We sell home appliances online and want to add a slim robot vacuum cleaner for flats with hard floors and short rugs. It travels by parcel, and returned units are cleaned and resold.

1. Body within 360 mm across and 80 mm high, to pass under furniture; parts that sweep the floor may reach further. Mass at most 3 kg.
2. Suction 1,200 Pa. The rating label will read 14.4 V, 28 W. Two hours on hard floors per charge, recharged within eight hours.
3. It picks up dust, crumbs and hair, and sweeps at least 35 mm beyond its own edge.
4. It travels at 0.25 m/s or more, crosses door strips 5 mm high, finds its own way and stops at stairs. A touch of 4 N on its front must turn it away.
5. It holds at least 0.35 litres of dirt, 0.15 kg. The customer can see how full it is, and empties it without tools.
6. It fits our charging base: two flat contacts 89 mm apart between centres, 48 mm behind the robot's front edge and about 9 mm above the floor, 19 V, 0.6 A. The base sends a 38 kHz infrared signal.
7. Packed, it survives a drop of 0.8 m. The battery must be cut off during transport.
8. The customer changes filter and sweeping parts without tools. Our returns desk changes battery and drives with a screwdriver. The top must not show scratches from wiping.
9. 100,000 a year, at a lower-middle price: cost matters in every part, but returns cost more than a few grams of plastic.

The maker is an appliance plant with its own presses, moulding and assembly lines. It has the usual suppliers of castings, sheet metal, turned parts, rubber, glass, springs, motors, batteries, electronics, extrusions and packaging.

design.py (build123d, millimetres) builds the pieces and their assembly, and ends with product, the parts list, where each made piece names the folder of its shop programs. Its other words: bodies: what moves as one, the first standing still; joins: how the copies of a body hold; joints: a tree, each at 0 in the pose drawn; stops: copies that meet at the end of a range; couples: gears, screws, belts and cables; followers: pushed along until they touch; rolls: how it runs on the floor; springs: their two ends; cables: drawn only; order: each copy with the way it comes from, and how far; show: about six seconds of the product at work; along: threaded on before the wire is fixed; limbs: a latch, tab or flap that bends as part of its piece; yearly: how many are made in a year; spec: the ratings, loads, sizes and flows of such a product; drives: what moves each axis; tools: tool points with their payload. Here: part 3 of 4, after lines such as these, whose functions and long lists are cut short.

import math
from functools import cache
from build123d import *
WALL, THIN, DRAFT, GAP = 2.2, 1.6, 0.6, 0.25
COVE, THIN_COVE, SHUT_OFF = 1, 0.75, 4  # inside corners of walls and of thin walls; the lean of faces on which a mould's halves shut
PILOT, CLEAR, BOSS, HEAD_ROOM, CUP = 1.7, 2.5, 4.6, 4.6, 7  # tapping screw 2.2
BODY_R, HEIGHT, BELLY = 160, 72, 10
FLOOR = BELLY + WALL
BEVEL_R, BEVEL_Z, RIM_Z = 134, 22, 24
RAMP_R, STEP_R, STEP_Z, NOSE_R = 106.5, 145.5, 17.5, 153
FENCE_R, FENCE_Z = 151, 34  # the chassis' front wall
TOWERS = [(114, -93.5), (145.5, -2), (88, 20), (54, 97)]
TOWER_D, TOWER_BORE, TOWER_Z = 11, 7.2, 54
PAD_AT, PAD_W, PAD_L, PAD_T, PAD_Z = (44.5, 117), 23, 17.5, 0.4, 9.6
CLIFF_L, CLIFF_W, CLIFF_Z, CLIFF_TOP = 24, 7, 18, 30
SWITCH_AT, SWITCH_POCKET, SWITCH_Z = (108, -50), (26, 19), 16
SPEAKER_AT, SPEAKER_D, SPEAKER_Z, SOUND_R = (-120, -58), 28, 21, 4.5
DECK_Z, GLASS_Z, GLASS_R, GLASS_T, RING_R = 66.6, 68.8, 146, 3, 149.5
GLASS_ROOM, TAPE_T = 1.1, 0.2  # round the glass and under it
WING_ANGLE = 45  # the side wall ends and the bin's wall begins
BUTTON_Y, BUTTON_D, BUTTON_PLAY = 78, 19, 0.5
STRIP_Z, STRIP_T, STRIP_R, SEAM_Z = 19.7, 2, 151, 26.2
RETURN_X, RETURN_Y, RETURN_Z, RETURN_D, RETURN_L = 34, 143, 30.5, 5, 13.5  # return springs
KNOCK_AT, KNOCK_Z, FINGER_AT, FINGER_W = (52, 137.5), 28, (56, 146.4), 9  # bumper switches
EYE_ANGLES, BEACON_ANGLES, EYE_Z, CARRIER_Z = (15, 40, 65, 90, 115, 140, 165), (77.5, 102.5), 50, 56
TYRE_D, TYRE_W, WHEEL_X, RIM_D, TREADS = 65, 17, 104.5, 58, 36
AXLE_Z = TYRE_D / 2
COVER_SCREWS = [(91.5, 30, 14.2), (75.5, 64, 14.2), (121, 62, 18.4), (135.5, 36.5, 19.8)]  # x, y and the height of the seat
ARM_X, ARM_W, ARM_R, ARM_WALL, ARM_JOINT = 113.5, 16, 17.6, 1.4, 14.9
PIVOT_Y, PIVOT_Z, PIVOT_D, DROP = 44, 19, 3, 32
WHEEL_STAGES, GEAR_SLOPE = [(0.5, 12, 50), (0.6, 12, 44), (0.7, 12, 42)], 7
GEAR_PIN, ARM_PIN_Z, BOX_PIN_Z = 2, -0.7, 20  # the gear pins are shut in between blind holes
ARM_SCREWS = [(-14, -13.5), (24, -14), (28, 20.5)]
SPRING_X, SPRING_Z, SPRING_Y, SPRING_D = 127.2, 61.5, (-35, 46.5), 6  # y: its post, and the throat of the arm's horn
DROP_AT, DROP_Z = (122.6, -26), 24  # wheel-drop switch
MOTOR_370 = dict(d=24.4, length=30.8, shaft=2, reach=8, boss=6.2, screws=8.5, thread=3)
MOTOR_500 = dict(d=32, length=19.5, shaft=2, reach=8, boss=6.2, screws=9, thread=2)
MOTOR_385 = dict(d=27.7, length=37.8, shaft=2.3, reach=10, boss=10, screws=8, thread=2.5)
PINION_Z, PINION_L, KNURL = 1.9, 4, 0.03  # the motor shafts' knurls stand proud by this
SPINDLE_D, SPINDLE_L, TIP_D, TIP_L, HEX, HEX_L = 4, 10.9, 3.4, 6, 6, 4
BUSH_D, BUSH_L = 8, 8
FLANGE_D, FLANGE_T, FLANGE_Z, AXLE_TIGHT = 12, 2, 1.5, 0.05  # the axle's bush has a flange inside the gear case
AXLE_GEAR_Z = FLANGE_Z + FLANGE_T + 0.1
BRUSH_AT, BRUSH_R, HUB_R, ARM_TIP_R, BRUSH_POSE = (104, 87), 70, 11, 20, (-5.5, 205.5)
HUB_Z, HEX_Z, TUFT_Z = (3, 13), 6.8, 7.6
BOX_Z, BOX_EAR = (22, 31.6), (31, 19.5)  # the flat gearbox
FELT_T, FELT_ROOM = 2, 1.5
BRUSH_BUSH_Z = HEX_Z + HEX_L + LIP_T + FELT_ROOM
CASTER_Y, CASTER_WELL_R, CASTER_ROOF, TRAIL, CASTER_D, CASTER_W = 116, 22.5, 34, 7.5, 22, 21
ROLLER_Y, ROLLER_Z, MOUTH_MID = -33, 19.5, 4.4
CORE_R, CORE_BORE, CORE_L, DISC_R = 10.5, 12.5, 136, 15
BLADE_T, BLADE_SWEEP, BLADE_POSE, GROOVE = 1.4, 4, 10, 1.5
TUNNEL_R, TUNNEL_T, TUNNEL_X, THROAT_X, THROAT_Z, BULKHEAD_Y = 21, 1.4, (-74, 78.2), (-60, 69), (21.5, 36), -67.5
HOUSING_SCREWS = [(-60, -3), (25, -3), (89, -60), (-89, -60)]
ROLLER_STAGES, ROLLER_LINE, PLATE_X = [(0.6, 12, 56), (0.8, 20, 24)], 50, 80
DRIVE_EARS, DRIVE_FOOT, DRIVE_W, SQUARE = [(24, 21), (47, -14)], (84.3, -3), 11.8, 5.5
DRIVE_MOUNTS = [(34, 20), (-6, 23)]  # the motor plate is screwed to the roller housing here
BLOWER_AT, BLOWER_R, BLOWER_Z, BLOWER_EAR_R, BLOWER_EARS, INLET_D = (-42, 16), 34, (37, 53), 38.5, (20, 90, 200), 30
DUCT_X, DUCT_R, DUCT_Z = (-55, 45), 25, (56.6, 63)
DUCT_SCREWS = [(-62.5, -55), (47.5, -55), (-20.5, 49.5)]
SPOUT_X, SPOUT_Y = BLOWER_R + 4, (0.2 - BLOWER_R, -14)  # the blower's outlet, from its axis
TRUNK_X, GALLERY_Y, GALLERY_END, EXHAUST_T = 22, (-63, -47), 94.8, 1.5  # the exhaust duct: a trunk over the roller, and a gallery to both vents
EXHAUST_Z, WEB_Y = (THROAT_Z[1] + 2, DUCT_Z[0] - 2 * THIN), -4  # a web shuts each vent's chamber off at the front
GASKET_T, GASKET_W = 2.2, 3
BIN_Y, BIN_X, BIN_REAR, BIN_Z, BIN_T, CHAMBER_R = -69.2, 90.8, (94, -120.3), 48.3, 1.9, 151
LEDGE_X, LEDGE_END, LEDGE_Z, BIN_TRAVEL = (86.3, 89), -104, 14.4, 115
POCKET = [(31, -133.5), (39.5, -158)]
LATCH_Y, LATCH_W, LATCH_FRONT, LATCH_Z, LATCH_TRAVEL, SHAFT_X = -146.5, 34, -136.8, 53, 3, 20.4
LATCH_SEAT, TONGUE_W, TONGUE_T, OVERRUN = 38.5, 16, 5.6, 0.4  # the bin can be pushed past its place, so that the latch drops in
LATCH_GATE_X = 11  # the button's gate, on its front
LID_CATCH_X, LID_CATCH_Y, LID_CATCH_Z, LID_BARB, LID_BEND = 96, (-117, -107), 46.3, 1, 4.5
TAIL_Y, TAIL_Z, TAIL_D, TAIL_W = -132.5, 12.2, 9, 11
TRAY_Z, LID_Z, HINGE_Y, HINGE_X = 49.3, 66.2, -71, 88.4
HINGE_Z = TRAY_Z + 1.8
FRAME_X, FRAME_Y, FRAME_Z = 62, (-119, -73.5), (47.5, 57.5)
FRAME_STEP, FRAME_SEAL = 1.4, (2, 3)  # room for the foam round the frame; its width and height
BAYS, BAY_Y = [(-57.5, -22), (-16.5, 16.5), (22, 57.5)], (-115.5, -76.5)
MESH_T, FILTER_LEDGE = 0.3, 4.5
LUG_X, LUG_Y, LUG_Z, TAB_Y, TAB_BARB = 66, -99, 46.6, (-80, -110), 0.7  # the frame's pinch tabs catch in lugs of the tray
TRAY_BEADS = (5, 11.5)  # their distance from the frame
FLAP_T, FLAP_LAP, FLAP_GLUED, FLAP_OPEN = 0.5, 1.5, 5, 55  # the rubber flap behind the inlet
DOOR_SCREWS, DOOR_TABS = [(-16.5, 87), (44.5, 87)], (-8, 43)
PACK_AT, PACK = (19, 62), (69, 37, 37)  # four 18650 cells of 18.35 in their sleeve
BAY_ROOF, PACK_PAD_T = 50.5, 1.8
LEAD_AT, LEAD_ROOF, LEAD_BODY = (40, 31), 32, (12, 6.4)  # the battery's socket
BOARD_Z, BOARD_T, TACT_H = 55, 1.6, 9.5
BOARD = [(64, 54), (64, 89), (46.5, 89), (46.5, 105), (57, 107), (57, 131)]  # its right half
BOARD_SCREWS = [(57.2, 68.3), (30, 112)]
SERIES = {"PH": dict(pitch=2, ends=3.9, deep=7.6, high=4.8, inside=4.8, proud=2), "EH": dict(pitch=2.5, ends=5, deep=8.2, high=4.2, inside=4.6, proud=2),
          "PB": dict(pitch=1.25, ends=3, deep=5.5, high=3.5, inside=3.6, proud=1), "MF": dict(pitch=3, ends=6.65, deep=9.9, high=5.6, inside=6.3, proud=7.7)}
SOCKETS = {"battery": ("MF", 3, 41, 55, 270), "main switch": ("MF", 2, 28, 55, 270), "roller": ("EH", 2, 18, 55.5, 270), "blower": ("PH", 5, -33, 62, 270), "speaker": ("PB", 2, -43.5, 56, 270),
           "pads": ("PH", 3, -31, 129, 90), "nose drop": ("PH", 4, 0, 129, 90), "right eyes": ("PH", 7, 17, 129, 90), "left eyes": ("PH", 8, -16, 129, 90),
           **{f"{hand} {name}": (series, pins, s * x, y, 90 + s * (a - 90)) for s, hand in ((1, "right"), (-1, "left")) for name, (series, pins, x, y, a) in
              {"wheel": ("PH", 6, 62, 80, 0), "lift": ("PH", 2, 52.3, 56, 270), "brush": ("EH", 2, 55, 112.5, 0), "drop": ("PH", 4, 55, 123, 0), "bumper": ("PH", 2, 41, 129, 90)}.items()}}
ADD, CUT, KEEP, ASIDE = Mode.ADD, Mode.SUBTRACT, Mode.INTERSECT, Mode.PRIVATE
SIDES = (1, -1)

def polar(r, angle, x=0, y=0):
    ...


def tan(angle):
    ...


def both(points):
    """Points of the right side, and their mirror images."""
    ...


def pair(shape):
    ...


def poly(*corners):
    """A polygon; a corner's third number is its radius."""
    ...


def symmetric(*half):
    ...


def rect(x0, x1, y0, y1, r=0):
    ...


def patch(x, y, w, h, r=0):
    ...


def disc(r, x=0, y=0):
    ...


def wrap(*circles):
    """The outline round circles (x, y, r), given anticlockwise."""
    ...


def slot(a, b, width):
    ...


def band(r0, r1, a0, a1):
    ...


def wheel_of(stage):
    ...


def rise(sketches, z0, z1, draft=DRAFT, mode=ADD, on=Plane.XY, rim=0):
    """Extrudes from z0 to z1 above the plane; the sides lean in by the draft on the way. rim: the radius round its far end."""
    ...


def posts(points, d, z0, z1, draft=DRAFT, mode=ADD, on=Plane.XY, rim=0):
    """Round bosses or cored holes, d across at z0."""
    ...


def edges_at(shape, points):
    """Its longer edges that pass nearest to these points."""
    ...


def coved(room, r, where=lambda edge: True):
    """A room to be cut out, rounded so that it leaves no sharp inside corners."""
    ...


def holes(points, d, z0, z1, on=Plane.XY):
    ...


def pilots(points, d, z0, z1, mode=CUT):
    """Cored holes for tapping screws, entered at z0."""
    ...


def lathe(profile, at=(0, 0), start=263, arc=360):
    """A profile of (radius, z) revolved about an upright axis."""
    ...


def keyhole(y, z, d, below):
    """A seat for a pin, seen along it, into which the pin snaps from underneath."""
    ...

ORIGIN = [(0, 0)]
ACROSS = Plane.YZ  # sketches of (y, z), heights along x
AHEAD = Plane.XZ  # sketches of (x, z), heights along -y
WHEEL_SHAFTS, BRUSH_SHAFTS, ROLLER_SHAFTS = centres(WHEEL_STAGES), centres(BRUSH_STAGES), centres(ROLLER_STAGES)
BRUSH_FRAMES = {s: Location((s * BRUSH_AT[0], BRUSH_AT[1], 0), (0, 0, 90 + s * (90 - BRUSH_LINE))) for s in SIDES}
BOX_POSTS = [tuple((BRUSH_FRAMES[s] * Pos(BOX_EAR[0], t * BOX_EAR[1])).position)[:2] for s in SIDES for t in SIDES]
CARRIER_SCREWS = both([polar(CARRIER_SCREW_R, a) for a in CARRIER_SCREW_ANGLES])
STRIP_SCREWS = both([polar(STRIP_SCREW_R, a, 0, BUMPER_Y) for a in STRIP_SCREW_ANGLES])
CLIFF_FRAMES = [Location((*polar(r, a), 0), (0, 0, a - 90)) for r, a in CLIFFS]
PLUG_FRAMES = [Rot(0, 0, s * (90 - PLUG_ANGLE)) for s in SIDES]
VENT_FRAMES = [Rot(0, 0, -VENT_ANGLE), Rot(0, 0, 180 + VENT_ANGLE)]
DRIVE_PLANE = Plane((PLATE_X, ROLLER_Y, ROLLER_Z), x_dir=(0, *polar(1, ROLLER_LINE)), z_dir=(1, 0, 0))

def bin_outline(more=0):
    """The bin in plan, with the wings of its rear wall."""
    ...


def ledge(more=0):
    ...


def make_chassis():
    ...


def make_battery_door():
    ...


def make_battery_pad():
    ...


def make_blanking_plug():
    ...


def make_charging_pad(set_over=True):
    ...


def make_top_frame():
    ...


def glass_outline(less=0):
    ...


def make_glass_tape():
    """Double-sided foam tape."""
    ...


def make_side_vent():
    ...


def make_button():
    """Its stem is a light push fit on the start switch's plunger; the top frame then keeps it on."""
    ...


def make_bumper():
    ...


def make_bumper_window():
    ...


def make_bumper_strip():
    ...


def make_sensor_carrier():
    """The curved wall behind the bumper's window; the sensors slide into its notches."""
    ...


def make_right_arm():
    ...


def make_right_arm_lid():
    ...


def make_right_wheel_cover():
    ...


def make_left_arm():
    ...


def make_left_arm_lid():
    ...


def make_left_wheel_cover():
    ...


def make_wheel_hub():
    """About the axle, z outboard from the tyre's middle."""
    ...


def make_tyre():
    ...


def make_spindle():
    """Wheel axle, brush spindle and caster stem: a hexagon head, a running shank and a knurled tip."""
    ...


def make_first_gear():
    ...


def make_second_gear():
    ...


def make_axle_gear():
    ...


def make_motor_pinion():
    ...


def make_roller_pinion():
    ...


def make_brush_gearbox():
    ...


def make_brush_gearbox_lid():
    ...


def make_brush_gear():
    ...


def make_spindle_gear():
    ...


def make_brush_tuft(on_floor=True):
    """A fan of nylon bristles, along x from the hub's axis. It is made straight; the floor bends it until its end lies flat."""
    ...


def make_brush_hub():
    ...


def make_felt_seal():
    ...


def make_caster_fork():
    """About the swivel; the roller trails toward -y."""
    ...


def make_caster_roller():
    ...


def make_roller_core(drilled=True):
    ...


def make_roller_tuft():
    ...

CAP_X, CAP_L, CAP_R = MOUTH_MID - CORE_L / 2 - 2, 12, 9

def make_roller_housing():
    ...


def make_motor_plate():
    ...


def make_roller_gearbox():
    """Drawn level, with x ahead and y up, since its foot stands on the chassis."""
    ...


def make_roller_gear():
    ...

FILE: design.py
def make_roller_socket_gear():
    """Its journal is pressed into the ball bearing, and its square end drives the roller."""
    with BuildPart() as gear:
        rise(wheel_of(ROLLER_STAGES[1]), 3.7, 7.2, 0)
        posts(ORIGIN, 10, 3.3, 3.7, 0)
        posts(ORIGIN, 8.04, -1.9, 3.3, 0)
        rise(patch(0, 0, SQUARE, SQUARE), -1.9, -7, 1)
        posts(ORIGIN, 4, 7.2, -2.5, 3, CUT)
    return gear.part


# ---------------------------------------------------------------- duct

def duct_outline(less=0):
    (x0, x1), y = DUCT_X, BULKHEAD_Y
    return wrap((x0 + 3, y - 6, 3 - less + THIN), (x1 - 3, y - 6, 3 - less + THIN), (x1 - 3, y + 4, 3 - less + THIN), (*BLOWER_AT, DUCT_R - less)) & rect(-100, 100, y - less, 100)


def make_duct():
    (z0, z1), y = DUCT_Z, BULKHEAD_Y
    with BuildPart() as duct:
        rise(duct_outline(), z0 - THIN, z1)
        rise([slot(at, (at[0] * 0.4 + BLOWER_AT[0] * 0.6, at[1] * 0.4 + BLOWER_AT[1] * 0.6) if at[1] > 0 else (at[0] * 0.7, at[1]), 7) for at in DUCT_SCREWS], z0 - THIN, z0, 0)
        flange = rect(DUCT_X[0] - GASKET_W - 0.5, DUCT_X[1] + GASKET_W + 0.5, y, y + THIN)
        rise(flange, z0 - THIN, z1)
        rise(flange, z0 - GASKET_W - 0.2, z0 - THIN, 0)
        rise(duct_outline(THIN), z0, z1 + 1, -DRAFT, CUT)
        holes([BLOWER_AT], INLET_D, z0 - 3, z1)
        holes(DUCT_SCREWS, CLEAR, z0 - 3, z1)
    return duct.part


def make_duct_lid():
    z, y = DUCT_Z[1], BULKHEAD_Y
    with BuildPart() as lid:
        rise(duct_outline(), z, z + THIN, 0)
        rise((duct_outline(THIN + 0.05) - duct_outline(THIN + 1.3)) & rect(-100, 100, y + 3, 100), z - 1, z, 0)
        rise(rect(DUCT_X[0] - GASKET_W - 0.5, DUCT_X[1] + GASKET_W + 0.5, y, y + THIN), z, z + GASKET_W, 0)
    return lid.part


def exhaust_outline(more=0, end=GALLERY_END):
    """The inside of the exhaust duct in plan."""
    (y0, y1), x, front = GALLERY_Y, BLOWER_AT[0] + SPOUT_X + 0.2, BLOWER_AT[1] + SPOUT_Y[1] + 0.3
    return poly((-end, y0 - more), (end, y0 - more), (end, y1 + more), (TRUNK_X + more, y1 + more, 10 - more), (TRUNK_X + more, front + more, 16 + more), (x - more, front + more), (x - more, y1 + more, 10 - more), (-end, y1 + more))


def exhaust_body(depth):
    """All of the exhaust duct that lies so deep under its skin. The gallery's open ends lean, so that the mould's halves can shut on them."""
    (z0, z1), end = EXHAUST_Z, GALLERY_END + 2
    tunnel = posts([(ROLLER_Y, ROLLER_Z)], 2 * (TUNNEL_R + TUNNEL_T + GAP + depth), -BODY_R, BODY_R, 0, ASIDE, ACROSS)[0]
    body = rise(exhaust_outline(EXHAUST_T - depth, end), z1, z0 + depth, mode=ASIDE)[0] - tunnel
    along_floor = lambda edge: edge.bounding_box().max.Z < z1 - 1 and abs(edge.center().X) < GALLERY_END
    return (coved(body, THIN_COVE, along_floor) if depth else body) & rise(patch(0, 0, 2 * GALLERY_END, 2 * BODY_R), z1, z0, SHUT_OFF, ASIDE)[0]


def make_exhaust_duct():
    """It drops over the blower's spout and the suction duct's posts, and arches over the roller's tunnel."""
    (z0, z1), (x, y) = EXHAUST_Z, BLOWER_AT
    with BuildPart() as duct:
        add(exhaust_body(0))
        add(exhaust_body(EXHAUST_T), mode=CUT)
        rise(rect(x, x + SPOUT_X + 0.5, y + SPOUT_Y[0] - 0.4, y + SPOUT_Y[1] + 0.1), z0, z1, 0, CUT)
        holes(DUCT_SCREWS[:2], BOSS + 0.9, z0, z1)
    return duct.part


def make_exhaust_lid():
    z = EXHAUST_Z[1]
    with BuildPart() as lid:
        rise(exhaust_outline(EXHAUST_T), z, z + THIN, 0)
        rise(exhaust_outline(-0.05) - exhaust_outline(-1.3, GALLERY_END + 2), z - 1, z, 0)
        holes(DUCT_SCREWS[:2], BOSS + 0.6, z, z + THIN)
    return lid.part


def make_inlet_ring():
    r, high = INLET_D / 2, DUCT_Z[0] - THIN - BLOWER_Z[1] + 0.4
    with BuildPart() as ring:
        add(lathe([(r + 1.5, 0), (r + 7, 0), (r + 7, 1), (r + 4.5, 1), (r + 4, high), (r + 2, high), (r + 1.5, 1)]))
    return ring.part


def gasket(x, z):
    with BuildPart() as frame:
        rise(rect(x[0] - GASKET_W, x[1] + GASKET_W, z[0] - GASKET_W, z[1] + GASKET_W, 3) - rect(*x, *z, 1), 0, GASKET_T, 0)
    return frame.part


def make_inlet_gasket():
    return gasket(THROAT_X, THROAT_Z)


def make_outlet_gasket():
    return gasket(DUCT_X, DUCT_Z)


# ---------------------------------------------------------------- bin

def bin_floor(up=0):
    end = BODY_R + 4
    return lathe([(0, BELLY + up), (BEVEL_R, BELLY + up), (end, BELLY + up + (BEVEL_Z - BELLY) * (end - BEVEL_R) / (BODY_R - BEVEL_R)), (end, HEIGHT), (0, HEIGHT)], start=90)


def pocket(more=0, r=2):
    """The latch's compartment at the back of the bin."""
    (x0, y0), (x1, y1) = POCKET
    return symmetric((x0 + more, y0 + more, r + more), (x1 + more, y1), (x1 + more, y1 - 10))


def chamber(more=0):
    """The dirt chamber in plan, at the floor."""
    x, y = BIN_X - BIN_T + more, BIN_Y - BIN_T + more
    flare = (BIN_REAR[0] - BIN_X) / (BIN_Y - BIN_REAR[1])
    return (symmetric((x - 10 - 0.6 * more, y), (x + 11 * flare, y - 10 - 0.6 * more), (x + 92 * flare, y - 90)) & disc(CHAMBER_R + more)) - pocket(1 - more)


def make_bin():
    (x, y), inside = BIN_REAR, disc(BODY_R - 0.4 - BIN_T)
    shaft = rect(-SHAFT_X, SHAFT_X, -BODY_R, LATCH_FRONT + 0.1)
    channel = (symmetric((x - BIN_T, y + 4), (x - BIN_T, y - BIN_T), (x + 8, y - BIN_T - 2), (x + 8, -BODY_R)) & inside) - disc(CHAMBER_R + 2.2) - pocket(1)
    cells = (pocket(-1, 3) & inside) - rect(-SHAFT_X - 2, SHAFT_X + 2, -BODY_R, 0)
    corner = poly((BIN_X - BIN_T, BIN_Y - BIN_T), (BIN_X - BIN_T - 7, BIN_Y - BIN_T), (BIN_X - BIN_T, BIN_Y - BIN_T - 6.6))
    with BuildPart() as box:
        rise(bin_outline(), BELLY - 1, BIN_Z, -DRAFT)
        rooms = rise([chamber(), channel, cells, shaft & inside, *pair(corner)], BELLY - 1, BIN_Z + 1, -DRAFT, ASIDE)
        add([coved(room & bin_floor(BIN_T), COVE, lambda edge: edge.center().Z < BIN_Z) for room in rooms], mode=CUT)
        rise(pair(ledge(0.3 + BIN_T) & bin_outline(-0.1)), BELLY, LEDGE_Z + BIN_T + 0.1)
        rise(patch(0, TAIL_Y, TAIL_W + 11, TAIL_D + 5.4, 1), BELLY, TAIL_Z + 3)
        rise(patch(0, TAIL_Y, TAIL_W + 4.6, TAIL_D + 5, 1), BELLY, TAIL_Z + TAIL_D / 2 + 2.4)
        posts([(0, LATCH_Y)], 12, BELLY, LATCH_SEAT)
        rise(pair(rect(LATCH_W / 2 + 0.6, SHAFT_X + 1, LATCH_Y - 1, LATCH_Y + 1)), BELLY, LATCH_Z - 13 - LATCH_TRAVEL)  # the button's stops
        add(bin_floor(), mode=KEEP)
        rise(pair(ledge(0.3) + rect(BIN_X, x + 3, LEDGE_END - 0.3, BIN_Y + 1)), BELLY - 1, LEDGE_Z + 0.1, 1, CUT)  # the grooves that run on the chassis' ledges
        rise(patch(0, TAIL_Y, TAIL_W + 1, TAIL_D + 1.4), BELLY - 1, TAIL_Z + TAIL_D / 2 + 0.6, mode=CUT)
        rise(keyhole(TAIL_Y, TAIL_Z, 2, BELLY - 0.1), -9.2, 9.2, 0, CUT, ACROSS)
        posts([(0, LATCH_Y)], 8.4, BELLY, LATCH_SEAT - 1.8, mode=CUT)
        holes([(0, LATCH_Y)], 4.8, BELLY, LATCH_Z)
        rise(patch(LATCH_GATE_X, LATCH_FRONT, 4, 1.6, 0.5), LATCH_Z - 14 - LATCH_TRAVEL, BIN_Z + 1, -DRAFT, CUT)  # clears the vestige of the button's gate
        rise(rect(*THROAT_X, *THROAT_Z, 2), -BIN_Y - 1, -BIN_Y + 3, 0, CUT, AHEAD)
        rise(pair(rect(x - 1, LID_CATCH_X - 0.2, *LID_CATCH_Y)), BIN_Z, LID_CATCH_Z, 0)  # lugs for the lid's catches
        lug = wrap((HINGE_Y, HINGE_Z, 2.1), (HINGE_Y - 4.5, BIN_Z - 0.5, 0.5), (HINGE_Y + 1.6, BIN_Z - 0.5, 0.5))
        for s in SIDES:
            rise(lug, s * (HINGE_X + 0.9), s * (BIN_X + 0.35), 0, on=ACROSS)  # hinge lugs
        holes([(HINGE_Y, HINGE_Z)], 2.2, -BODY_R, BODY_R, ACROSS)
    return box.part


def make_bin_seal():
    with BuildPart() as seal:
        rise(chamber(BIN_T + 0.2) - chamber(BIN_T - GASKET_W + 0.1), 0, 1.5, 0)
    return seal.part


def lid_outline(less=0):
    """The lid over the chamber, set back beside the hinge lugs."""
    x, y = BIN_REAR
    sides = symmetric((HINGE_X + 0.6 - less, BIN_Y + 0.3 - less), (HINGE_X + 0.6 - less, BIN_Y - 8 - less), (BIN_X + 0.9 - less, BIN_Y - 8 - less), (x + 0.4 - less, y), (x + 0.4 - less, -BODY_R))
    return (sides & disc(CHAMBER_R + 2.3 - less)) - rect(-SHAFT_X - 0.3 - less, SHAFT_X + 0.3 + less, -BODY_R, LATCH_FRONT + 0.7 + less)


def frame_outline(more=0):
    return rect(-FRAME_X - more, FRAME_X + more, FRAME_Y[0] - more, FRAME_Y[1] + more, 4 + more)


def lug_window():
    return rect(LUG_Y - 3.4, LUG_Y + 3.4, LUG_Z, LUG_Z + 1.9)


def make_filter_tray():
    top = TRAY_Z + 1.8
    with BuildPart() as tray:
        rise(lid_outline(), TRAY_Z, top, 0)
        chamfer(tray.edges().group_by(Axis.Y)[-1].sort_by(Axis.Z)[0], 1.2)
        rise(frame_outline(THIN), TRAY_Z + 1, FRAME_Z[1] + 1.4)
        rise(frame_outline(), TRAY_Z, FRAME_Z[1], mode=CUT)
        rise(frame_outline(-2.5) & rect(FILTER_LEDGE - FRAME_X, FRAME_X - FILTER_LEDGE, FRAME_Y[0] + FILTER_LEDGE, 0), TRAY_Z, LID_Z, 0, CUT)  # its ledge keeps the paper filter in the frame
        for s in SIDES:
            rise(wrap((HINGE_Y, HINGE_Z, 2), (HINGE_Y - 3, HINGE_Z - 1, 0.5)), s * (HINGE_X - 3.6), s * (HINGE_X + 0.6), 0, on=ACROSS)  # knuckles
            holes([(HINGE_Y, HINGE_Z)], 2, s * (HINGE_X - 4), s * BIN_X, ACROSS)
        rise((lid_outline(THIN + 0.1) - lid_outline(THIN + 1.2)) & rect(-BODY_R, BODY_R, -BODY_R, BIN_Y - 12), top, top + 1, 0)  # tongue that locates the lid
        beads = [rect(-FRAME_X - out, FRAME_X + out, FRAME_Y[0] - 0.8 * out, FRAME_Y[1] + 20, 4 + out / 2) for gap in TRAY_BEADS for out in (gap + 0.6, gap - 0.6)]
        rise([(outer - inner) & rect(-BIN_X, BIN_X, -BODY_R, FRAME_Y[1] - 1) for outer, inner in zip(beads[::2], beads[1::2])], TRAY_Z - 0.6, TRAY_Z, 0)
        rise(pair(rect(LUG_X, LUG_X + 1.8, LUG_Y - 6, LUG_Y + 6)), TRAY_Z, LUG_Z - 1.6)
        rise(lug_window(), -LUG_X - 2, LUG_X + 2, 0, CUT, ACROSS)
    return tray.part


def make_bin_lid():
    foot, (x, y), u, z = TRAY_Z + 1.8, BIN_REAR, LID_CATCH_X, LID_CATCH_Z
    notch = rect(-SHAFT_X - 0.3, SHAFT_X + 0.3, -BODY_R - 1, LATCH_FRONT + 0.7)
    with BuildPart() as lid:
        rise(lid_outline(), LID_Z - 1.8, foot)
        add(coved(rise(lid_outline(THIN + 0.1), LID_Z - 1.8, foot, -DRAFT, ASIDE)[0], THIN_COVE, lambda edge: edge.center().Z > LID_Z - 2), mode=CUT)
        rise(band(BODY_R - 2, BODY_R - 0.1, 180 + WING_ANGLE + 0.15, 360 - WING_ANGLE - 0.15) - notch, LID_Z - 1.8, BIN_Z + 0.3)
        rise((lid_outline() + (bin_outline() & rect(-BODY_R, BODY_R, -BODY_R, y + 10))) - notch, LID_Z - 1.8, LID_Z, 0)
        r, under = BODY_R - 2, LID_Z - 1.8  # the roots of wall and rear skirt are rounded
        fillet(edges_at(lid.part, both([(*polar(CHAMBER_R + 2.3, -70), under)])), THIN_COVE)
        cove = [(r + 0.5, under + 0.5), (r + 0.5, under - 1), (r + tan(DRAFT), under - 1), (r, under, THIN_COVE), (r - 1, under), (r - 1, under + 0.5)]
        add(pair(lathe(cove, start=279, arc=79 - WING_ANGLE)))
        rise(rect(-TONGUE_W / 2, TONGUE_W / 2, LATCH_FRONT - 0.2, LATCH_FRONT + 1), LID_Z - 1.8, LID_Z, 0)  # backs the latch's tongue
        rise(pair(rect(BIN_X, u + 1.7, *LID_CATCH_Y)), LID_Z - 1.8, LID_Z, 0)
        rise(pair(poly((u, LID_Z - 1), (u, z), (u - LID_BARB, z), (u - LID_BARB, z - 0.8), (u + 0.2, z - 3.2), (u + 1.4, z - 3.2), (u + 1.7, LID_Z - 1))), -LID_CATCH_Y[0], -LID_CATCH_Y[1], on=AHEAD)  # catches
        rise(rect(*DUCT_X, *DUCT_Z, 1), -BIN_Y - 2, -BIN_Y + 2, 0, CUT, AHEAD)
        rise(pair(rect(HINGE_X - 3.8, BIN_X + 2, HINGE_Y - 3.4, BIN_Y + 2)), foot - 1, HINGE_Z + 2.1, 0, CUT)
    return lid.part


def make_filter_frame():
    z0, z1 = FRAME_Z
    with BuildPart() as frame:
        rise(frame_outline(-0.15), z0, z0 + 2.6, 0)
        rise(frame_outline(-FRAME_STEP), z0 + 2.6, z1)
        rise(frame_outline(-FRAME_STEP - 1.5), z0 + 1.5, z1, -DRAFT, CUT)
        rise([rect(*x, *BAY_Y, 2) for x in BAYS], z0, z1, 0, CUT)
        (root, end), x = TAB_Y, LUG_X - 0.2
        tab = poly((FRAME_X - 2, root + 2.5), (FRAME_X - 2, root), (x - 1.7, root, 0.8), (x - 1.7, end), (x, end), (x, root + 2.5, 2))
        rise(pair(tab), z0, z0 + 1.1, 0)
        rise(pair(tab), z0, z0 - 2.5, 0)
        rise(pair(rect(x - 1.7, x, end, end + 4)), z0 - 2.5, z0 - 6.5, 1)  # finger grips
        rise(pair(poly((x - 1, LUG_Z + 0.1), (LUG_X + TAB_BARB, LUG_Z + 0.1), (LUG_X + TAB_BARB, z0 - 0.5), (x, LUG_Z + 1.8), (x - 1, LUG_Z + 1.8))), -LUG_Y - 3, -LUG_Y + 3, 0, on=AHEAD)
    return frame.part


def make_filter_seal():
    with BuildPart() as seal:
        rise(frame_outline(FRAME_SEAL[0] - FRAME_STEP) - frame_outline(-FRAME_STEP), 0, FRAME_SEAL[1], 0)
    return seal.part


FLAP_PLANE = Plane((0, BIN_Y - BIN_T + (THROAT_Z[1] - BELLY + 1) * tan(DRAFT), THROAT_Z[1]), x_dir=(1, 0, 0), z_dir=(0, -1, tan(DRAFT)))  # the front wall's inner face, from the inlet's top


def flap_outline():
    return rect(THROAT_X[0] - FLAP_LAP, THROAT_X[1] + FLAP_LAP, THROAT_Z[0] - THROAT_Z[1] - FLAP_LAP, FLAP_GLUED + 1, 2)


def make_bin_flap():
    """Glued along its top; the air lifts it, and it falls shut when the blower stops."""
    with BuildPart() as flap:
        rise(flap_outline(), 0, FLAP_T, 0, on=FLAP_PLANE)
    return flap.part


def make_latch_button():
    outline = lambda less: rect(less - LATCH_W / 2, LATCH_W / 2 - less, -BODY_R - 5, LATCH_FRONT - less, 3 - less) & disc(BODY_R - 2.3 - less)
    foot, tip = LATCH_Z - 13, DECK_Z + 1.8
    with BuildPart() as button:
        rise(outline(0) + patch(0, LATCH_Y, 2 * SHAFT_X, 2.4), foot, LATCH_Z)
        rise(outline(THIN), foot, LATCH_Z - 1.8, mode=CUT)
        posts([(0, LATCH_Y)], 4.5, LATCH_Z - 1, LATCH_SEAT - 1.8)
        rise(rect(-TONGUE_W / 2, TONGUE_W / 2, LATCH_FRONT - TONGUE_T - 0.1, LATCH_FRONT - 0.15), LATCH_Z - 1, tip)
        rise(patch(0, LATCH_FRONT - TONGUE_T / 2 - 0.1, TONGUE_W - 2 * THIN, TONGUE_T - 2 * THIN), LATCH_Z - 2, tip - 4.5, mode=CUT)
        rise(poly((LATCH_FRONT, tip - 2.2), (LATCH_FRONT, tip), (LATCH_FRONT - 5.1, tip)), -TONGUE_W, TONGUE_W, 0, CUT, ACROSS)  # lead-in of 23 degrees
        rise([patch(0, LATCH_Y - 3 * k, 22, 1) for k in range(3)], LATCH_Z, LATCH_Z + 0.5, 0)  # grip
        pilots([(0, LATCH_Y)], PILOT, LATCH_SEAT - 1.8, LATCH_SEAT + 7)
    return button.part


# ---------------------------------------------------------------- board and springs

def make_main_board(pegs=True):
    with BuildPart() as board:
        rise(symmetric(*[(*p, 1.5) for p in BOARD]), 0, BOARD_T, 0)
        holes(both(BOARD_SCREWS), 2.7, 0, BOARD_T)
        if pegs:
            holes([polar(-4.6, facing, x, y) for series, _, x, y, facing in SOCKETS.values() if series == "MF"], 3, 0, BOARD_T)  # for the Micro-Fit headers' pegs
    return board.part


def coil(d, wire, length):
    with BuildPart() as spring:
        rise(disc(d / 2) - disc(d / 2 - wire), 0, length, 0)
    return spring.part


SPRING_ENDS = (SPRING_Y[0] - 2.45, SPRING_Y[1] + 1.05)  # the hooks' crowns: behind the chassis' post, and in the throat of the arm's horn
WHEEL_SPRING = dict(wire=0.7, outer=SPRING_D, active_coils=60, free_length=54, fitted_length=SPRING_ENDS[1] - SPRING_ENDS[0], ends="hooks")
RETURN_SPRING = dict(wire=0.35, outer=RETURN_D, active_coils=9, free_length=19, fitted_length=RETURN_L, ends="closed")
LATCH_SPRING = dict(wire=0.5, outer=7, active_coils=6, free_length=18, fitted_length=LATCH_Z - 1.8 - LATCH_SEAT, ends="closed")


def make_wheel_spring():
    d, wire, length = [WHEEL_SPRING[k] for k in ("outer", "wire", "fitted_length")]
    hook = d / 2
    with BuildPart() as spring:
        rise(disc(d / 2) - disc(d / 2 - wire), d - wire, length - d + wire, 0)
        rise([Pos(0, hook) * band(d / 2 - wire, d / 2, 105, 360), Pos(0, length - hook) * band(d / 2 - wire, d / 2, 0, 255)], -wire / 2, wire / 2, 0, on=AHEAD)
        rise([patch(-d / 3, z, d / 4, wire) for z in (d - wire / 2, length - d + wire / 2)], -wire / 2, wire / 2, 0, on=AHEAD)
    return spring.part


def make_bumper_spring():
    return coil(*[RETURN_SPRING[k] for k in ("outer", "wire", "fitted_length")])


def make_latch_spring():
    return coil(*[LATCH_SPRING[k] for k in ("outer", "wire", "fitted_length")])


# ---------------------------------------------------------------- bought parts

def screw(d, length, head, high, point):
    """A pan head screw with a cross recess; the head bears on z = 0."""
    with BuildPart() as part:
        add(lathe([(0, -length), (0.1 * d if point else 0.38 * d, -length), (d / 2, (0.8 if point else 0.12) * d - length), (d / 2, 0), (head / 2, 0), (head / 2, high, 0.5 * high), (0, high)]))
        rise(patch(0, 0, 0.52 * head, 0.13 * head) + patch(0, 0, 0.13 * head, 0.52 * head), high, 0.45 * high, 0, CUT)
    return part.part


def dowel(d, length):
    with BuildPart() as pin:
        add(lathe([(0, 0), (0.4 * d, 0), (d / 2, 0.1 * d), (d / 2, length - 0.1 * d), (0.4 * d, length), (0, length)]))
    return pin.part


def knurled_pin(d, length, knurl):
    """The knurl, at the lower end, stands proud by a hundredth of the diameter."""
    with BuildPart() as pin:
        add(dowel(d, length))
        posts(ORIGIN, 1.01 * d, 0.1 * d, knurl, 0)
    return pin.part


def sleeve(inner, outer, length, edge=0.2):
    with BuildPart() as ring:
        rise(disc(outer / 2) - disc(inner / 2), 0, length, 0)
        if edge:
            chamfer(ring.edges().filter_by(GeomType.CIRCLE), edge)
    return ring.part


def make_axle_bush():
    """Its flange bears on z = 0."""
    with BuildPart() as bush:
        add(Pos(0, 0, FLANGE_T - BUSH_L) * sleeve(SPINDLE_D, BUSH_D, BUSH_L - 1))
        rise(disc(FLANGE_D / 2) - disc(SPINDLE_D / 2), 0, FLANGE_T, 0)
    return bush.part


def motor_can(d, length, shaft, reach, boss, screws, thread, encoder=False):
    """The front face is z = 0, the shaft points to +z, the screws lie along y."""
    with BuildPart() as can:
        add(lathe([(0, 1.4), (boss / 2, 1.4), (boss / 2, 0), (d / 2, 0, 0.9), (d / 2, 3 - length), (d / 2 - 0.5, 3 - length), (d / 2 - 0.5, -length), (3.2, -length), (3.2, -length - 1), (0, -length - 1)]))
        rise([patch(0, s * 0.33 * d, 2, 0.4) for s in SIDES], -length, -length - 3, 0)
        if encoder:
            rise(disc(d / 2 - 1), -length - 1, -length - 2, 0)
            rise(patch(-7.5, 0, 1.6, 4), -length - 2, -length - 4.5, 0)  # Hall sensor
            rise(patch(8.4, 0, 4, 10), -length - 2, -length - 5.5, 0)  # socket
        holes(ORIGIN, shaft + 0.06, -length - 6, 2)
        holes([(0, s * screws) for s in SIDES], thread, -4, 0)
    return can.part


def motor_shaft(d, length, shaft, reach, encoder=False, **_):
    with BuildPart() as rotor:
        add(Pos(0, 0, -length - 5 * encoder) * dowel(shaft, length + reach + 5 * encoder))
        posts(ORIGIN, shaft + KNURL, PINION_Z, reach - 0.3, 0)
        if encoder:
            posts(ORIGIN, 11, -length - 2.6, -length - 5, 0)  # magnet disc
    return rotor.part


def make_blower_housing():
    """A flat brushless blower: inlet on top, outlet toward +x, driver board underneath."""
    z0, z1 = BLOWER_Z
    scroll = lambda less: disc(BLOWER_R - less) + rect(0, SPOUT_X + less, SPOUT_Y[0] + less, SPOUT_Y[1] - less)
    with BuildPart() as housing:
        rise(scroll(0), z0, z1, 0)
        rise([slot(polar(BLOWER_R - 3, a), polar(BLOWER_EAR_R, a), 7) for a in BLOWER_EARS], z0, z0 + THIN, 0)
        rise(scroll(1.5), z0 + 1.5, z1 - 1.5, 0, CUT)
        posts(ORIGIN, INLET_D + 3, z1, z1 + 1, 0)
        holes(ORIGIN, INLET_D, z1 - 2, z1 + 1)
        posts(ORIGIN, 34, z0, z0 - 6, 0)
        rise(patch(0, 4, 30, 34, 3), z0 - 6, z0 - 7.5, 0)
        holes(ORIGIN, 3.1, z0 - 5, z0 + 2)
        holes([polar(BLOWER_EAR_R, a) for a in BLOWER_EARS], CLEAR, z0, z0 + THIN)
    return housing.part


def make_impeller():
    z0, z1, r = BLOWER_Z[0] + 2, BLOWER_Z[1] - 2, BLOWER_R - 6
    with BuildPart() as impeller:
        add(lathe([(0, z0 - 6.8), (1.5, z0 - 6.8), (1.5, z0), (r, z0), (r, z0 + 1), (11, z0 + 1), (3, z0 + 7), (0, z0 + 7)]))
        vane = poly(polar(12, 0), polar(20, -14), polar(r - 0.5, -40), polar(r - 0.5, -37), polar(20, -10.5), polar(12, 5))
        rise([Rot(0, 0, 40 * k) * vane for k in range(9)], z0 + 1, z1 - 1, 0)
        rise(disc(r) - disc(INLET_D / 2), z1 - 1, z1, 0)
    return impeller.part


def make_battery():
    length, wide, high = PACK
    with BuildPart() as pack:
        rise(patch(0, high / 2, wide, high, 9), -length / 2, length / 2, 0, on=ACROSS)
    return pack.part


def make_battery_socket():
    """Its flange bears on z = 0 from below, and its wings snap out above the wall."""
    (wide, deep), wall = LEAD_BODY, 1.9
    with BuildPart() as socket:
        rise(patch(0, 0, wide, deep), -6, 8, 0)
        rise(patch(0, 0, wide + 2.4, deep + 2), -1.2, 0, 0)
        rise(pair(poly((wide / 2, wall), (wide / 2 + 0.7, wall + 0.1), (wide / 2, 7))), -2, 2, 0, on=AHEAD)
        rise(patch(0, 0, wide - 2, deep - 2), -6, 2, 0, CUT)
        rise(patch(0, 0, 3.4, deep + 1), -4.6, -2, 0, CUT)
    return socket.part


def make_battery_plug():
    wide, deep = LEAD_BODY[0] - 2.2, LEAD_BODY[1] - 2.2
    with BuildPart() as plug:
        rise(patch(0, 0, wide, deep), -6, 2, 0)
        rise(patch(0, 0, wide + 1.6, deep + 1.6), -12, -6, 0)
        rise(pair(poly((deep / 2, -4.55), (deep / 2 + 0.5, -4.4), (deep / 2, -2.4))), -1.5, 1.5, 0, on=ACROSS)
    return plug.part


def header(series, pins):
    """A side-entry socket on the board, without its legs; its mouth is at y = 0 and faces +y."""
    pitch, ends, deep, high, inside, _ = SERIES[series].values()
    wide = pitch * (pins - 1) + ends
    with BuildPart() as socket:
        rise(rect(-wide / 2, wide / 2, -deep, 0), 0, high, 0)
        rise(rect(0.6 - wide / 2, wide / 2 - 0.6, -inside, 0), 0.6, high - 0.6, 0, CUT)
        rise(rect(-1.2, 1.2, -3.4, -1.2), high - 1, high, 0, CUT)
    return socket.part


def lead_plug(series, pins):
    """The keyed crimp housing that clicks into a header."""
    pitch, ends, _, high, inside, proud = SERIES[series].values()
    wide = pitch * (pins - 1) + ends
    with BuildPart() as plug:
        rise(rect(0.7 - wide / 2, wide / 2 - 0.7, -inside, 0.1), 0.7, high - 0.7, 0)
        rise(rect(-wide / 2, wide / 2, 0.1, proud), 0.3, high, 0)
        rise(poly((-3.2, high - 0.7), (-1.25, high - 0.7), (-1.4, high - 0.2)), -1, 1, 0, on=ACROSS)
        if series == "MF":
            rise(poly((1, high), (3, high), (3, high + 1.1), (proud, high + 1.1), (proud, high + 2), (-2, high + 2), (-2, high + 1.1), (1, high + 1.1)), -1.7, 1.7, 0, on=ACROSS)  # thumb latch
    return plug.part


def make_top_glass():
    with BuildPart() as glass:
        rise(glass_outline(), 0, GLASS_T, 0)
        chamfer(glass.edges().group_by(Axis.Z)[-1], 0.4)
    return glass.part


def make_filter():
    """Pleated paper in a card rim."""
    half, (y0, y1), pleats, high = FRAME_X - 3, (FRAME_Y[0] + 3, FRAME_Y[1] - 3), 40, FRAME_Z[1] - FRAME_Z[0] - 1.7 - MESH_T
    zigzag = [(52 * (k / pleats - 1), 0.4 + (high - 2) * (k % 2)) for k in range(2 * pleats + 1)]
    with BuildPart() as pack:
        rise(rect(-half, half, y0, y1, 1.2) - rect(-52, 52, y0 + 4.5, y1 - 1), 0, high, 0)
        rise(poly(*zigzag, *[(x, z + 1.2) for x, z in reversed(zigzag)]), -y0 - 4, -y1 + 0.5, 0, on=AHEAD)
    return pack.part


def make_mesh_filter():
    with BuildPart() as screen:
        rise(frame_outline(-3), 0, MESH_T, 0)
    return screen.part


def make_drop_sensor():
    """Infrared lamp and receiver behind a window that looks down; z from that window."""
    with BuildPart() as sensor:
        rise(patch(0, 0, CLIFF_L, CLIFF_W, 0.8), 0, CLIFF_TOP - CLIFF_Z, -DRAFT)
        rise(patch(0, -0.5, CLIFF_L - 6, CLIFF_W), CLIFF_TOP - CLIFF_Z, CLIFF_TOP - CLIFF_Z + 1.2, 0)
        rise(patch(0, -2, 8, 4), CLIFF_TOP - CLIFF_Z + 1.2, CLIFF_TOP - CLIFF_Z + 3.6, 0)
        holes([(-5.5, 0)], 5, 0, 0.5)
        rise(patch(6.5, 0, 9, CLIFF_W - 1.6), 0, 0.3, 0, CUT)
    return sensor.part


def infrared_module(lenses):
    """Slides into a notch of the carrier; x points outward from the robot's middle."""
    half = CARRIER_Z - EYE_Z
    with BuildPart() as module:
        rise(rect(FENCE_R - 3.4, NOSE_R + 1.4, -7.5, 7.5) - [rect(FENCE_R - 0.55, NOSE_R + 0.05, s * 6, s * 8) for s in SIDES], -half, half, 0)
        rise(rect(FENCE_R - 6, FENCE_R - 3.4, -3.5, 3.5), 0, half - 1, 0)
        posts([(y, 0) for y in lenses], 4.6, NOSE_R + 1.4, NOSE_R + 3, 20, on=ACROSS)
    return module.part


LEVER_HINGE, LEVER_REACH, LEVER_LIFT, LEVER_TRAVEL, SWITCH_T = (-5.4, 5.3), 10.8, 12.5, 10.5, 5.8  # subminiature microswitch 13 x 6


def make_switch_case():
    with BuildPart() as case:
        rise(rect(-6.4, 6.4, -1.5, 5, 0.4), 0, SWITCH_T, 0)
        rise([patch(x, -3.25, 0.5, 3.5) for x in (-5.08, 0, 5.08)], 2.3, 3.5, 0)
        holes(both([(3.25, 0)]), 2, 0, SWITCH_T)
        rise([patch(-1.5, 3.6, 2.5, 2.8)], 2.05, 3.75, 0, CUT)
        holes([LEVER_HINGE], 1.3, 1.2, 4.6)
    return case.part


def make_switch_lever():
    x, y = LEVER_HINGE
    with BuildPart() as lever:
        rise(Pos(x, y) * Rot(0, 0, LEVER_LIFT) * (disc(0.6) + rect(0, LEVER_REACH, -0.15, 0.15)), 1.3, 4.5, 0)
        posts([(-1.5, SWITCH_T / 2)], 1.6, -4, -y - (-1.5 - x) * tan(LEVER_LIFT) + 0.1, 0, on=AHEAD)
    return lever.part


def make_rocker_housing():
    """The rim seats on z = 0; the rocker faces +z."""
    with BuildPart() as housing:
        rise(patch(0, 0, 23, 17, 1.2), 0, 2, 0)
        rise(patch(0, 0, 19.1, 12.7), -12.5, 0, 0)
        rise(pair(poly((9.5, -2), (10.2, -2.1), (9.5, -8))), -2.8, 2.8, 0, on=AHEAD)
        rise([patch(x, 0, 0.8, 4.8) for x in (0, 7)], -20, -12.5, 0)
        rise(patch(0, 0, 16.9, 11.3), -4.6, 3, 0, CUT)
        holes([(0, 1)], 1.3, -6.1, 6.1, AHEAD)
    return housing.part


def make_rocker():
    with BuildPart() as rocker:
        rise(Pos(0, 1) * Rot(0, 0, 10) * (disc(8.3) & poly((0, 1.3), (8.3, 2.8), (8.3, -2), (-8.3, -2), (-8.3, 2.8))), -5.5, 5.5, 0, on=AHEAD)
        posts([(0, 1)], 1.2, -6.05, 6.05, 0, on=AHEAD)
    return rocker.part


def make_tact_switch():
    with BuildPart() as body:
        rise(patch(0, 0, 6, 6), 0, 3.5, 0)
        rise([patch(0, s * 2.25, 9, 0.7) for s in SIDES], 0, 0.3, 0)
        holes(ORIGIN, 3.7, 2.2, 4)
    return body.part


def make_tact_plunger():
    with BuildPart() as plunger:
        posts(ORIGIN, 3.5, 2.7, TACT_H, 0)
    return plunger.part


def make_loudspeaker():
    """Its rim lies on z = 0, its cone faces down."""
    r = SPEAKER_D / 2
    with BuildPart() as speaker:
        add(lathe([(0, 0.9), (4.8, 1.8), (r - 2, 0.5), (r - 2, 0), (r, 0), (r, 1.1), (r - 2.3, 1.1), (11, 3.1), (6.75, 3.1), (6.75, 5), (0, 5)]))
        rise(patch(0, -8.8, 5, 3), 3.1, 3.8, 0)
    return speaker.part


# ---------------------------------------------------------------- places

OVER = Rot(180, 0, 0)
ALONG_X, ALONG_Y = ACROSS.location, Rot(-90, 0, 0)
ARM_FRAMES = {s: Pos(s * ARM_X, 0, AXLE_Z) * ALONG_X for s in SIDES}
GEAR_FRAMES = {s: Plane((s * ARM_X, 0, AXLE_Z), x_dir=(0, *polar(1, GEAR_SLOPE)), z_dir=(s, 0, 0)).location for s in SIDES}
WHEEL_FRAMES = {s: GEAR_FRAMES[s] * Pos(0, 0, WHEEL_X - ARM_X) for s in SIDES}
WHEEL_MOTORS = {s: GEAR_FRAMES[s] * Pos(WHEEL_SHAFTS[2], 0) for s in SIDES}
BRUSH_MOTORS = {s: BRUSH_FRAMES[s] * Pos(BRUSH_SHAFTS[1], 0, BOX_Z[1] + THIN) * OVER for s in SIDES}
HUB_FRAMES = [Location((*at, 0), (0, 0, a)) for at, a in zip(both([BRUSH_AT]), BRUSH_POSE)]

ROLLER_FRAME = Location((MOUTH_MID, ROLLER_Y, ROLLER_Z), (-BLADE_POSE, 0, 0))
IDLE_END = ROLLER_FRAME * Rot(0, 0, 180) * ACROSS.offset(CORE_L / 2).location
CAP_FRAME = Pos(CAP_X, ROLLER_Y, ROLLER_Z) * Rot(0, 0, 180) * ALONG_X
DRIVE_FRAME = DRIVE_PLANE.location
ROLLER_MOTOR = DRIVE_FRAME * Pos(ROLLER_SHAFTS[1], 0)
KNOCK_FRAMES, DROP_FRAMES = [[Pos(x, y, z), Pos(-x, y, z + SWITCH_T) * Rot(0, 180, 0)] for (x, y), z in ((KNOCK_AT, KNOCK_Z), (DROP_AT, DROP_Z))]  # the levers' tips point outboard
DROP_PRESS = 9  # the arm's cam holds the lever in by this angle; the contact changes over at 7.5
BOARD_TOP = BOARD_Z + BOARD_T
LEAD_FRAME = Location((*LEAD_AT, LEAD_ROOF), (0, 0, 90))
SOCKET_FRAMES = {name: Location((x, y, BOARD_TOP), (0, 0, facing - 90)) for name, (_, _, x, y, facing) in SOCKETS.items()}
SOCKET_KINDS = {kind: [name for name, socket in SOCKETS.items() if socket[:2] == kind] for kind in sorted({socket[:2] for socket in SOCKETS.values()})}
CASTER_AXLE = (0, CASTER_Y - TRAIL, CASTER_D / 2)
TAIL_AXLE = (0, TAIL_Y, TAIL_Z)

if __name__ == "__main__":
    short_screw, long_screw, big_screw = screw(2.2, 6.5, 4.2, 1.8, True), screw(2.2, 9.5, 4.2, 1.8, True), screw(2.9, 9.5, 5.5, 2.4, True)
    m2, m25, m3 = screw(2, 4, 4, 1.6, False), screw(2.5, 5, 5, 2.1, False), screw(3, 5, 5.6, 2.4, False)
    bush, axle_bush, spindle, pinion = sleeve(SPINDLE_D, BUSH_D, BUSH_L), make_axle_bush(), make_spindle(), make_motor_pinion()
    switch_case, switch_lever = make_switch_case(), make_switch_lever()
    pressed_lever = Pos(*LEVER_HINGE) * Rot(0, 0, -DROP_PRESS) * Pos(*LEVER_HINGE).inverse()
    vent, plug, pad, drop_sensor, obstacle_sensor, receiver = make_side_vent(), make_blanking_plug(), make_charging_pad(), make_drop_sensor(), infrared_module((-3, 3)), infrared_module((0,))
    hub, tyre, axle_gear, second_gear, first_gear = make_wheel_hub(), make_tyre(), make_axle_gear(), make_second_gear(), make_first_gear()
    wheel_motor, wheel_rotor = motor_can(**MOTOR_370, encoder=True), motor_shaft(**MOTOR_370, encoder=True)
    brush_motor, brush_rotor = motor_can(**MOTOR_500), motor_shaft(**MOTOR_500)
    gearbox, gearbox_lid, brush_gear, spindle_gear = make_brush_gearbox(), make_brush_gearbox_lid(), make_brush_gear(), make_spindle_gear()
    brush_hub, brush_tuft, felt, tuft = make_brush_hub(), make_brush_tuft(), make_felt_seal(), make_roller_tuft()
    wheel_spring, bumper_spring = make_wheel_spring(), make_bumper_spring()
    headers, plugs = [{kind: make(*kind) for kind in SOCKET_KINDS} for make in (header, lead_plug)]
    gear_pin, short_pin, pivot_pin, hinge_pin = dowel(GEAR_PIN, ARM_W), dowel(GEAR_PIN, 12), knurled_pin(PIVOT_D, 22, 2.6), knurled_pin(2, 6, 3.6)

    assembly = Compound(children=[
        Location() * make_chassis(),  # Chassis-1
        Location() * make_top_frame(),  # Top frame-1
        Pos(0, 0, GLASS_Z) * make_glass_tape(),  # Glass tape-1
        Pos(0, 0, GLASS_Z + TAPE_T) * make_top_glass(),  # Top glass-1
        Pos(0, BUTTON_Y) * make_button(),  # Button-1
        *[f * vent for f in VENT_FRAMES],  # Side vent
        *[Pos(*at, TOWER_Z - 2) * OVER * big_screw for at in both(TOWERS)],  # Body screw
        *[f * plug for f in PLUG_FRAMES],  # Blanking plug
        *[Pos(*at, PAD_Z - PAD_T) * pad for at in both([PAD_AT])],  # Charging pad
        *[f * Pos(0, 0, CLIFF_Z) * drop_sensor for f in CLIFF_FRAMES],  # Drop sensor
        Pos(*SWITCH_AT, SWITCH_Z) * OVER * make_rocker_housing(),  # Main switch-1
        Pos(*SWITCH_AT, SWITCH_Z) * OVER * make_rocker(),  # Main switch rocker-1
        Pos(*SPEAKER_AT, SPEAKER_Z) * make_loudspeaker(),  # Loudspeaker-1
        Pos(*PACK_AT, FLOOR) * make_battery(),  # Battery-1
        Pos(*PACK_AT, BAY_ROOF - PACK_PAD_T) * make_battery_pad(),  # Battery pad-1
        LEAD_FRAME * make_battery_socket(),  # Battery socket-1
        LEAD_FRAME * make_battery_plug(),  # Battery plug-1
        Location() * make_battery_door(),  # Battery door-1
        *[Pos(*at, FLOOR + 0.6) * OVER * big_screw for at in DOOR_SCREWS],  # Door screw
        Pos(0, 0, BOARD_Z) * make_main_board(),  # Main board-1
        *[Pos(*at, BOARD_TOP) * short_screw for at in both(BOARD_SCREWS)],  # Board screw
        Pos(0, BUTTON_Y, BOARD_TOP) * make_tact_switch(),  # Start switch-1
        Pos(0, BUTTON_Y, BOARD_TOP) * make_tact_plunger(),  # Start switch plunger-1
        *[SOCKET_FRAMES[name] * headers["PH", 2] for name in SOCKET_KINDS["PH", 2]],  # PH2 socket
        *[SOCKET_FRAMES[name] * plugs["PH", 2] for name in SOCKET_KINDS["PH", 2]],  # PH2 plug
        *[SOCKET_FRAMES[name] * headers["PH", 3] for name in SOCKET_KINDS["PH", 3]],  # PH3 socket
        *[SOCKET_FRAMES[name] * plugs["PH", 3] for name in SOCKET_KINDS["PH", 3]],  # PH3 plug
        *[SOCKET_FRAMES[name] * headers["PH", 4] for name in SOCKET_KINDS["PH", 4]],  # PH4 socket
        *[SOCKET_FRAMES[name] * plugs["PH", 4] for name in SOCKET_KINDS["PH", 4]],  # PH4 plug
        *[SOCKET_FRAMES[name] * headers["PH", 5] for name in SOCKET_KINDS["PH", 5]],  # PH5 socket
        *[SOCKET_FRAMES[name] * plugs["PH", 5] for name in SOCKET_KINDS["PH", 5]],  # PH5 plug
        *[SOCKET_FRAMES[name] * headers["PH", 6] for name in SOCKET_KINDS["PH", 6]],  # PH6 socket
        *[SOCKET_FRAMES[name] * plugs["PH", 6] for name in SOCKET_KINDS["PH", 6]],  # PH6 plug
        *[SOCKET_FRAMES[name] * headers["PH", 7] for name in SOCKET_KINDS["PH", 7]],  # PH7 socket
        *[SOCKET_FRAMES[name] * plugs["PH", 7] for name in SOCKET_KINDS["PH", 7]],  # PH7 plug
        *[SOCKET_FRAMES[name] * headers["PH", 8] for name in SOCKET_KINDS["PH", 8]],  # PH8 socket
        *[SOCKET_FRAMES[name] * plugs["PH", 8] for name in SOCKET_KINDS["PH", 8]],  # PH8 plug
        *[SOCKET_FRAMES[name] * headers["EH", 2] for name in SOCKET_KINDS["EH", 2]],  # EH2 socket
        *[SOCKET_FRAMES[name] * plugs["EH", 2] for name in SOCKET_KINDS["EH", 2]],  # EH2 plug
        *[SOCKET_FRAMES[name] * headers["PB", 2] for name in SOCKET_KINDS["PB", 2]],  # PB2 socket
        *[SOCKET_FRAMES[name] * plugs["PB", 2] for name in SOCKET_KINDS["PB", 2]],  # PB2 plug
        *[SOCKET_FRAMES[name] * headers["MF", 2] for name in SOCKET_KINDS["MF", 2]],  # MF2 socket
        *[SOCKET_FRAMES[name] * plugs["MF", 2] for name in SOCKET_KINDS["MF", 2]],  # MF2 plug
        *[SOCKET_FRAMES[name] * headers["MF", 3] for name in SOCKET_KINDS["MF", 3]],  # MF3 socket
        *[SOCKET_FRAMES[name] * plugs["MF", 3] for name in SOCKET_KINDS["MF", 3]],  # MF3 plug

        Location() * make_bumper(),  # Bumper-1
        Location() * make_bumper_window(),  # Bumper window-1
        Location() * make_bumper_strip(),  # Bumper strip-1
        *[Pos(*at, SEAM_Z - THIN) * OVER * short_screw for at in STRIP_SCREWS],  # Strip screw
        *[Pos(s * RETURN_X, RETURN_Y, RETURN_Z) * ALONG_Y * bumper_spring for s in SIDES],  # Bumper spring
        *[f * switch_case for f in KNOCK_FRAMES],  # Bumper switch
        *[f * switch_lever for f in KNOCK_FRAMES],  # Bumper switch lever
        Location() * make_sensor_carrier(),  # Sensor carrier-1
        *[Pos(*at, FENCE_Z + THIN) * short_screw for at in CARRIER_SCREWS],  # Carrier screw
        *[Location((0, 0, EYE_Z), (0, 0, a)) * obstacle_sensor for a in EYE_ANGLES],  # Obstacle sensor
        *[Location((0, 0, EYE_Z), (0, 0, a)) * receiver for a in BEACON_ANGLES],  # Dock receiver

        ARM_FRAMES[1] * make_right_arm(),  # Right arm-1
        ARM_FRAMES[-1] * make_left_arm(),  # Left arm-1
        ARM_FRAMES[1] * make_right_arm_lid(),  # Right arm lid-1
        ARM_FRAMES[-1] * make_left_arm_lid(),  # Left arm lid-1
        *[ARM_FRAMES[s] * Pos(*at, s * ARM_W) * Rot(90 - 90 * s, 0, 0) * short_screw for s in SIDES for at in ARM_SCREWS],  # Arm screw
        Location() * make_right_wheel_cover(),  # Right wheel cover-1
        Location() * make_left_wheel_cover(),  # Left wheel cover-1
        *[Pos(x, y, z - THIN) * OVER * short_screw for x, y, z in both(COVER_SCREWS)],  # Cover screw
        *[Pos(s * (ARM_X + ARM_W + 3), PIVOT_Y, PIVOT_Z) * Rot(0, -90 * s, 0) * pivot_pin for s in SIDES],  # Pivot pin
        *[Pos(s * SPRING_X, SPRING_ENDS[0], SPRING_Z) * ALONG_Y * wheel_spring for s in SIDES],  # Wheel spring
        *[f * switch_case for f in DROP_FRAMES],  # Lift switch
        *[f * pressed_lever * switch_lever for f in DROP_FRAMES],  # Lift switch lever
        *[WHEEL_FRAMES[s] * hub for s in SIDES],  # Wheel hub
        *[WHEEL_FRAMES[s] * tyre for s in SIDES],  # Tyre
        *[GEAR_FRAMES[s] * Pos(0, 0, AXLE_GEAR_Z - SPINDLE_L) * spindle for s in SIDES],  # Wheel axle
        *[GEAR_FRAMES[s] * Pos(0, 0, FLANGE_Z) * axle_bush for s in SIDES],  # Axle bush
        *[GEAR_FRAMES[s] * axle_gear for s in SIDES],  # Axle gear
        *[GEAR_FRAMES[s] * Pos(WHEEL_SHAFTS[0], 0) * second_gear for s in SIDES],  # Second gear
        *[GEAR_FRAMES[s] * Pos(WHEEL_SHAFTS[1], 0) * first_gear for s in SIDES],  # First gear
        *[GEAR_FRAMES[s] * Pos(u, 0, ARM_PIN_Z) * gear_pin for s in SIDES for u in WHEEL_SHAFTS[:2]],  # Gear pin
        *[WHEEL_MOTORS[s] * wheel_motor for s in SIDES],  # Wheel motor
        *[WHEEL_MOTORS[s] * wheel_rotor for s in SIDES],  # Wheel motor shaft
        *[WHEEL_MOTORS[s] * Pos(0, 0, PINION_Z) * pinion for s in SIDES],  # Wheel pinion
        *[WHEEL_MOTORS[s] * Pos(0, t * MOTOR_370["screws"], 1.5) * m3 for s in SIDES for t in SIDES],  # Wheel motor screw

        Pos(0, CASTER_Y) * make_caster_fork(),  # Caster fork-1
        Pos(0, CASTER_Y, CASTER_ROOF + SPINDLE_L) * OVER * spindle,  # Caster stem-1
        Pos(*CASTER_AXLE) * ALONG_X * make_caster_roller(),  # Caster roller-1
        Pos(*CASTER_AXLE) * ALONG_X * Pos(0, 0, -14) * dowel(3, 28),  # Caster axle-1

        *[BRUSH_FRAMES[s] * gearbox for s in SIDES],  # Brush gearbox
        *[BRUSH_FRAMES[s] * gearbox_lid for s in SIDES],  # Brush gearbox lid
        *[Pos(*at, BOX_Z[1] + THIN) * long_screw for at in BOX_POSTS],  # Gearbox screw
        *[BRUSH_FRAMES[s] * Pos(0, 0, BRUSH_BUSH_Z) * bush for s in SIDES],  # Spindle bush
        *[BRUSH_FRAMES[s] * Pos(0, 0, BRUSH_BUSH_Z - FELT_T) * felt for s in SIDES],  # Felt seal
        *[BRUSH_FRAMES[s] * Pos(BRUSH_SHAFTS[0], 0, BOX_PIN_Z) * short_pin for s in SIDES],  # Brush gear pin
        *[BRUSH_FRAMES[s] * Pos(BRUSH_SHAFTS[0], 0) * brush_gear for s in SIDES],  # Brush gear
        *[BRUSH_FRAMES[s] * spindle_gear for s in SIDES],  # Spindle gear
        *[BRUSH_MOTORS[s] * brush_motor for s in SIDES],  # Brush motor
        *[BRUSH_MOTORS[s] * brush_rotor for s in SIDES],  # Brush motor shaft
        *[BRUSH_MOTORS[s] * Pos(0, 0, PINION_Z) * pinion for s in SIDES],  # Brush pinion
        *[BRUSH_MOTORS[s] * Pos(0, t * MOTOR_500["screws"], THIN) * m2 for s in SIDES for t in SIDES],  # Brush motor screw
        *[f * Pos(0, 0, HEX_Z + HEX_L) * spindle for f in HUB_FRAMES],  # Brush spindle
        *[f * brush_hub for f in HUB_FRAMES],  # Brush hub
        *[f * Rot(0, 0, 120 * k) * brush_tuft for f in HUB_FRAMES for k in range(3)],  # Brush tuft

        Location() * make_roller_housing(),  # Roller housing-1
        *[Pos(*at, ROLLER_Z + 2) * big_screw for at in HOUSING_SCREWS],  # Housing screw
        DRIVE_FRAME * make_motor_plate(),  # Motor plate-1
        Pos(PLATE_X, ROLLER_Y, ROLLER_Z) * ALONG_X * make_roller_gearbox(),  # Roller gearbox-1
        *[DRIVE_FRAME * Pos(*at) * OVER * long_screw for at in DRIVE_EARS],  # Plate screw
        *[DRIVE_FRAME * Pos(*at, 1.8) * long_screw for at in DRIVE_MOUNTS],  # Mount screw
        Pos(*DRIVE_FOOT, FLOOR) * OVER * long_screw,  # Foot screw-1
        DRIVE_FRAME * Pos(0, 0, -1.7) * sleeve(11, 16, 5, 0.3),  # Bearing outer ring-1
        DRIVE_FRAME * Pos(0, 0, -1.7) * sleeve(8, 10.6, 5, 0),  # Bearing inner ring-1
        DRIVE_FRAME * Rot(0, 0, -ROLLER_LINE - BLADE_POSE) * make_roller_socket_gear(),  # Roller output gear-1
        DRIVE_FRAME * Pos(ROLLER_SHAFTS[0], 0) * make_roller_gear(),  # Roller gear-1
        DRIVE_FRAME * Pos(ROLLER_SHAFTS[0], 0, DRIVE_W - 12) * knurled_pin(3, 12, 3.5),  # Roller gear pin-1
        ROLLER_MOTOR * motor_can(**MOTOR_385),  # Roller motor-1
        ROLLER_MOTOR * motor_shaft(**MOTOR_385),  # Roller motor shaft-1
        ROLLER_MOTOR * Pos(0, 0, MOTOR_385["reach"] - PINION_L) * make_roller_pinion(),  # Roller pinion-1
        *[ROLLER_MOTOR * Pos(0, s * MOTOR_385["screws"], 1.8) * m25 for s in SIDES],  # Roller motor screw
        ROLLER_FRAME * make_roller_core(),  # Roller core-1
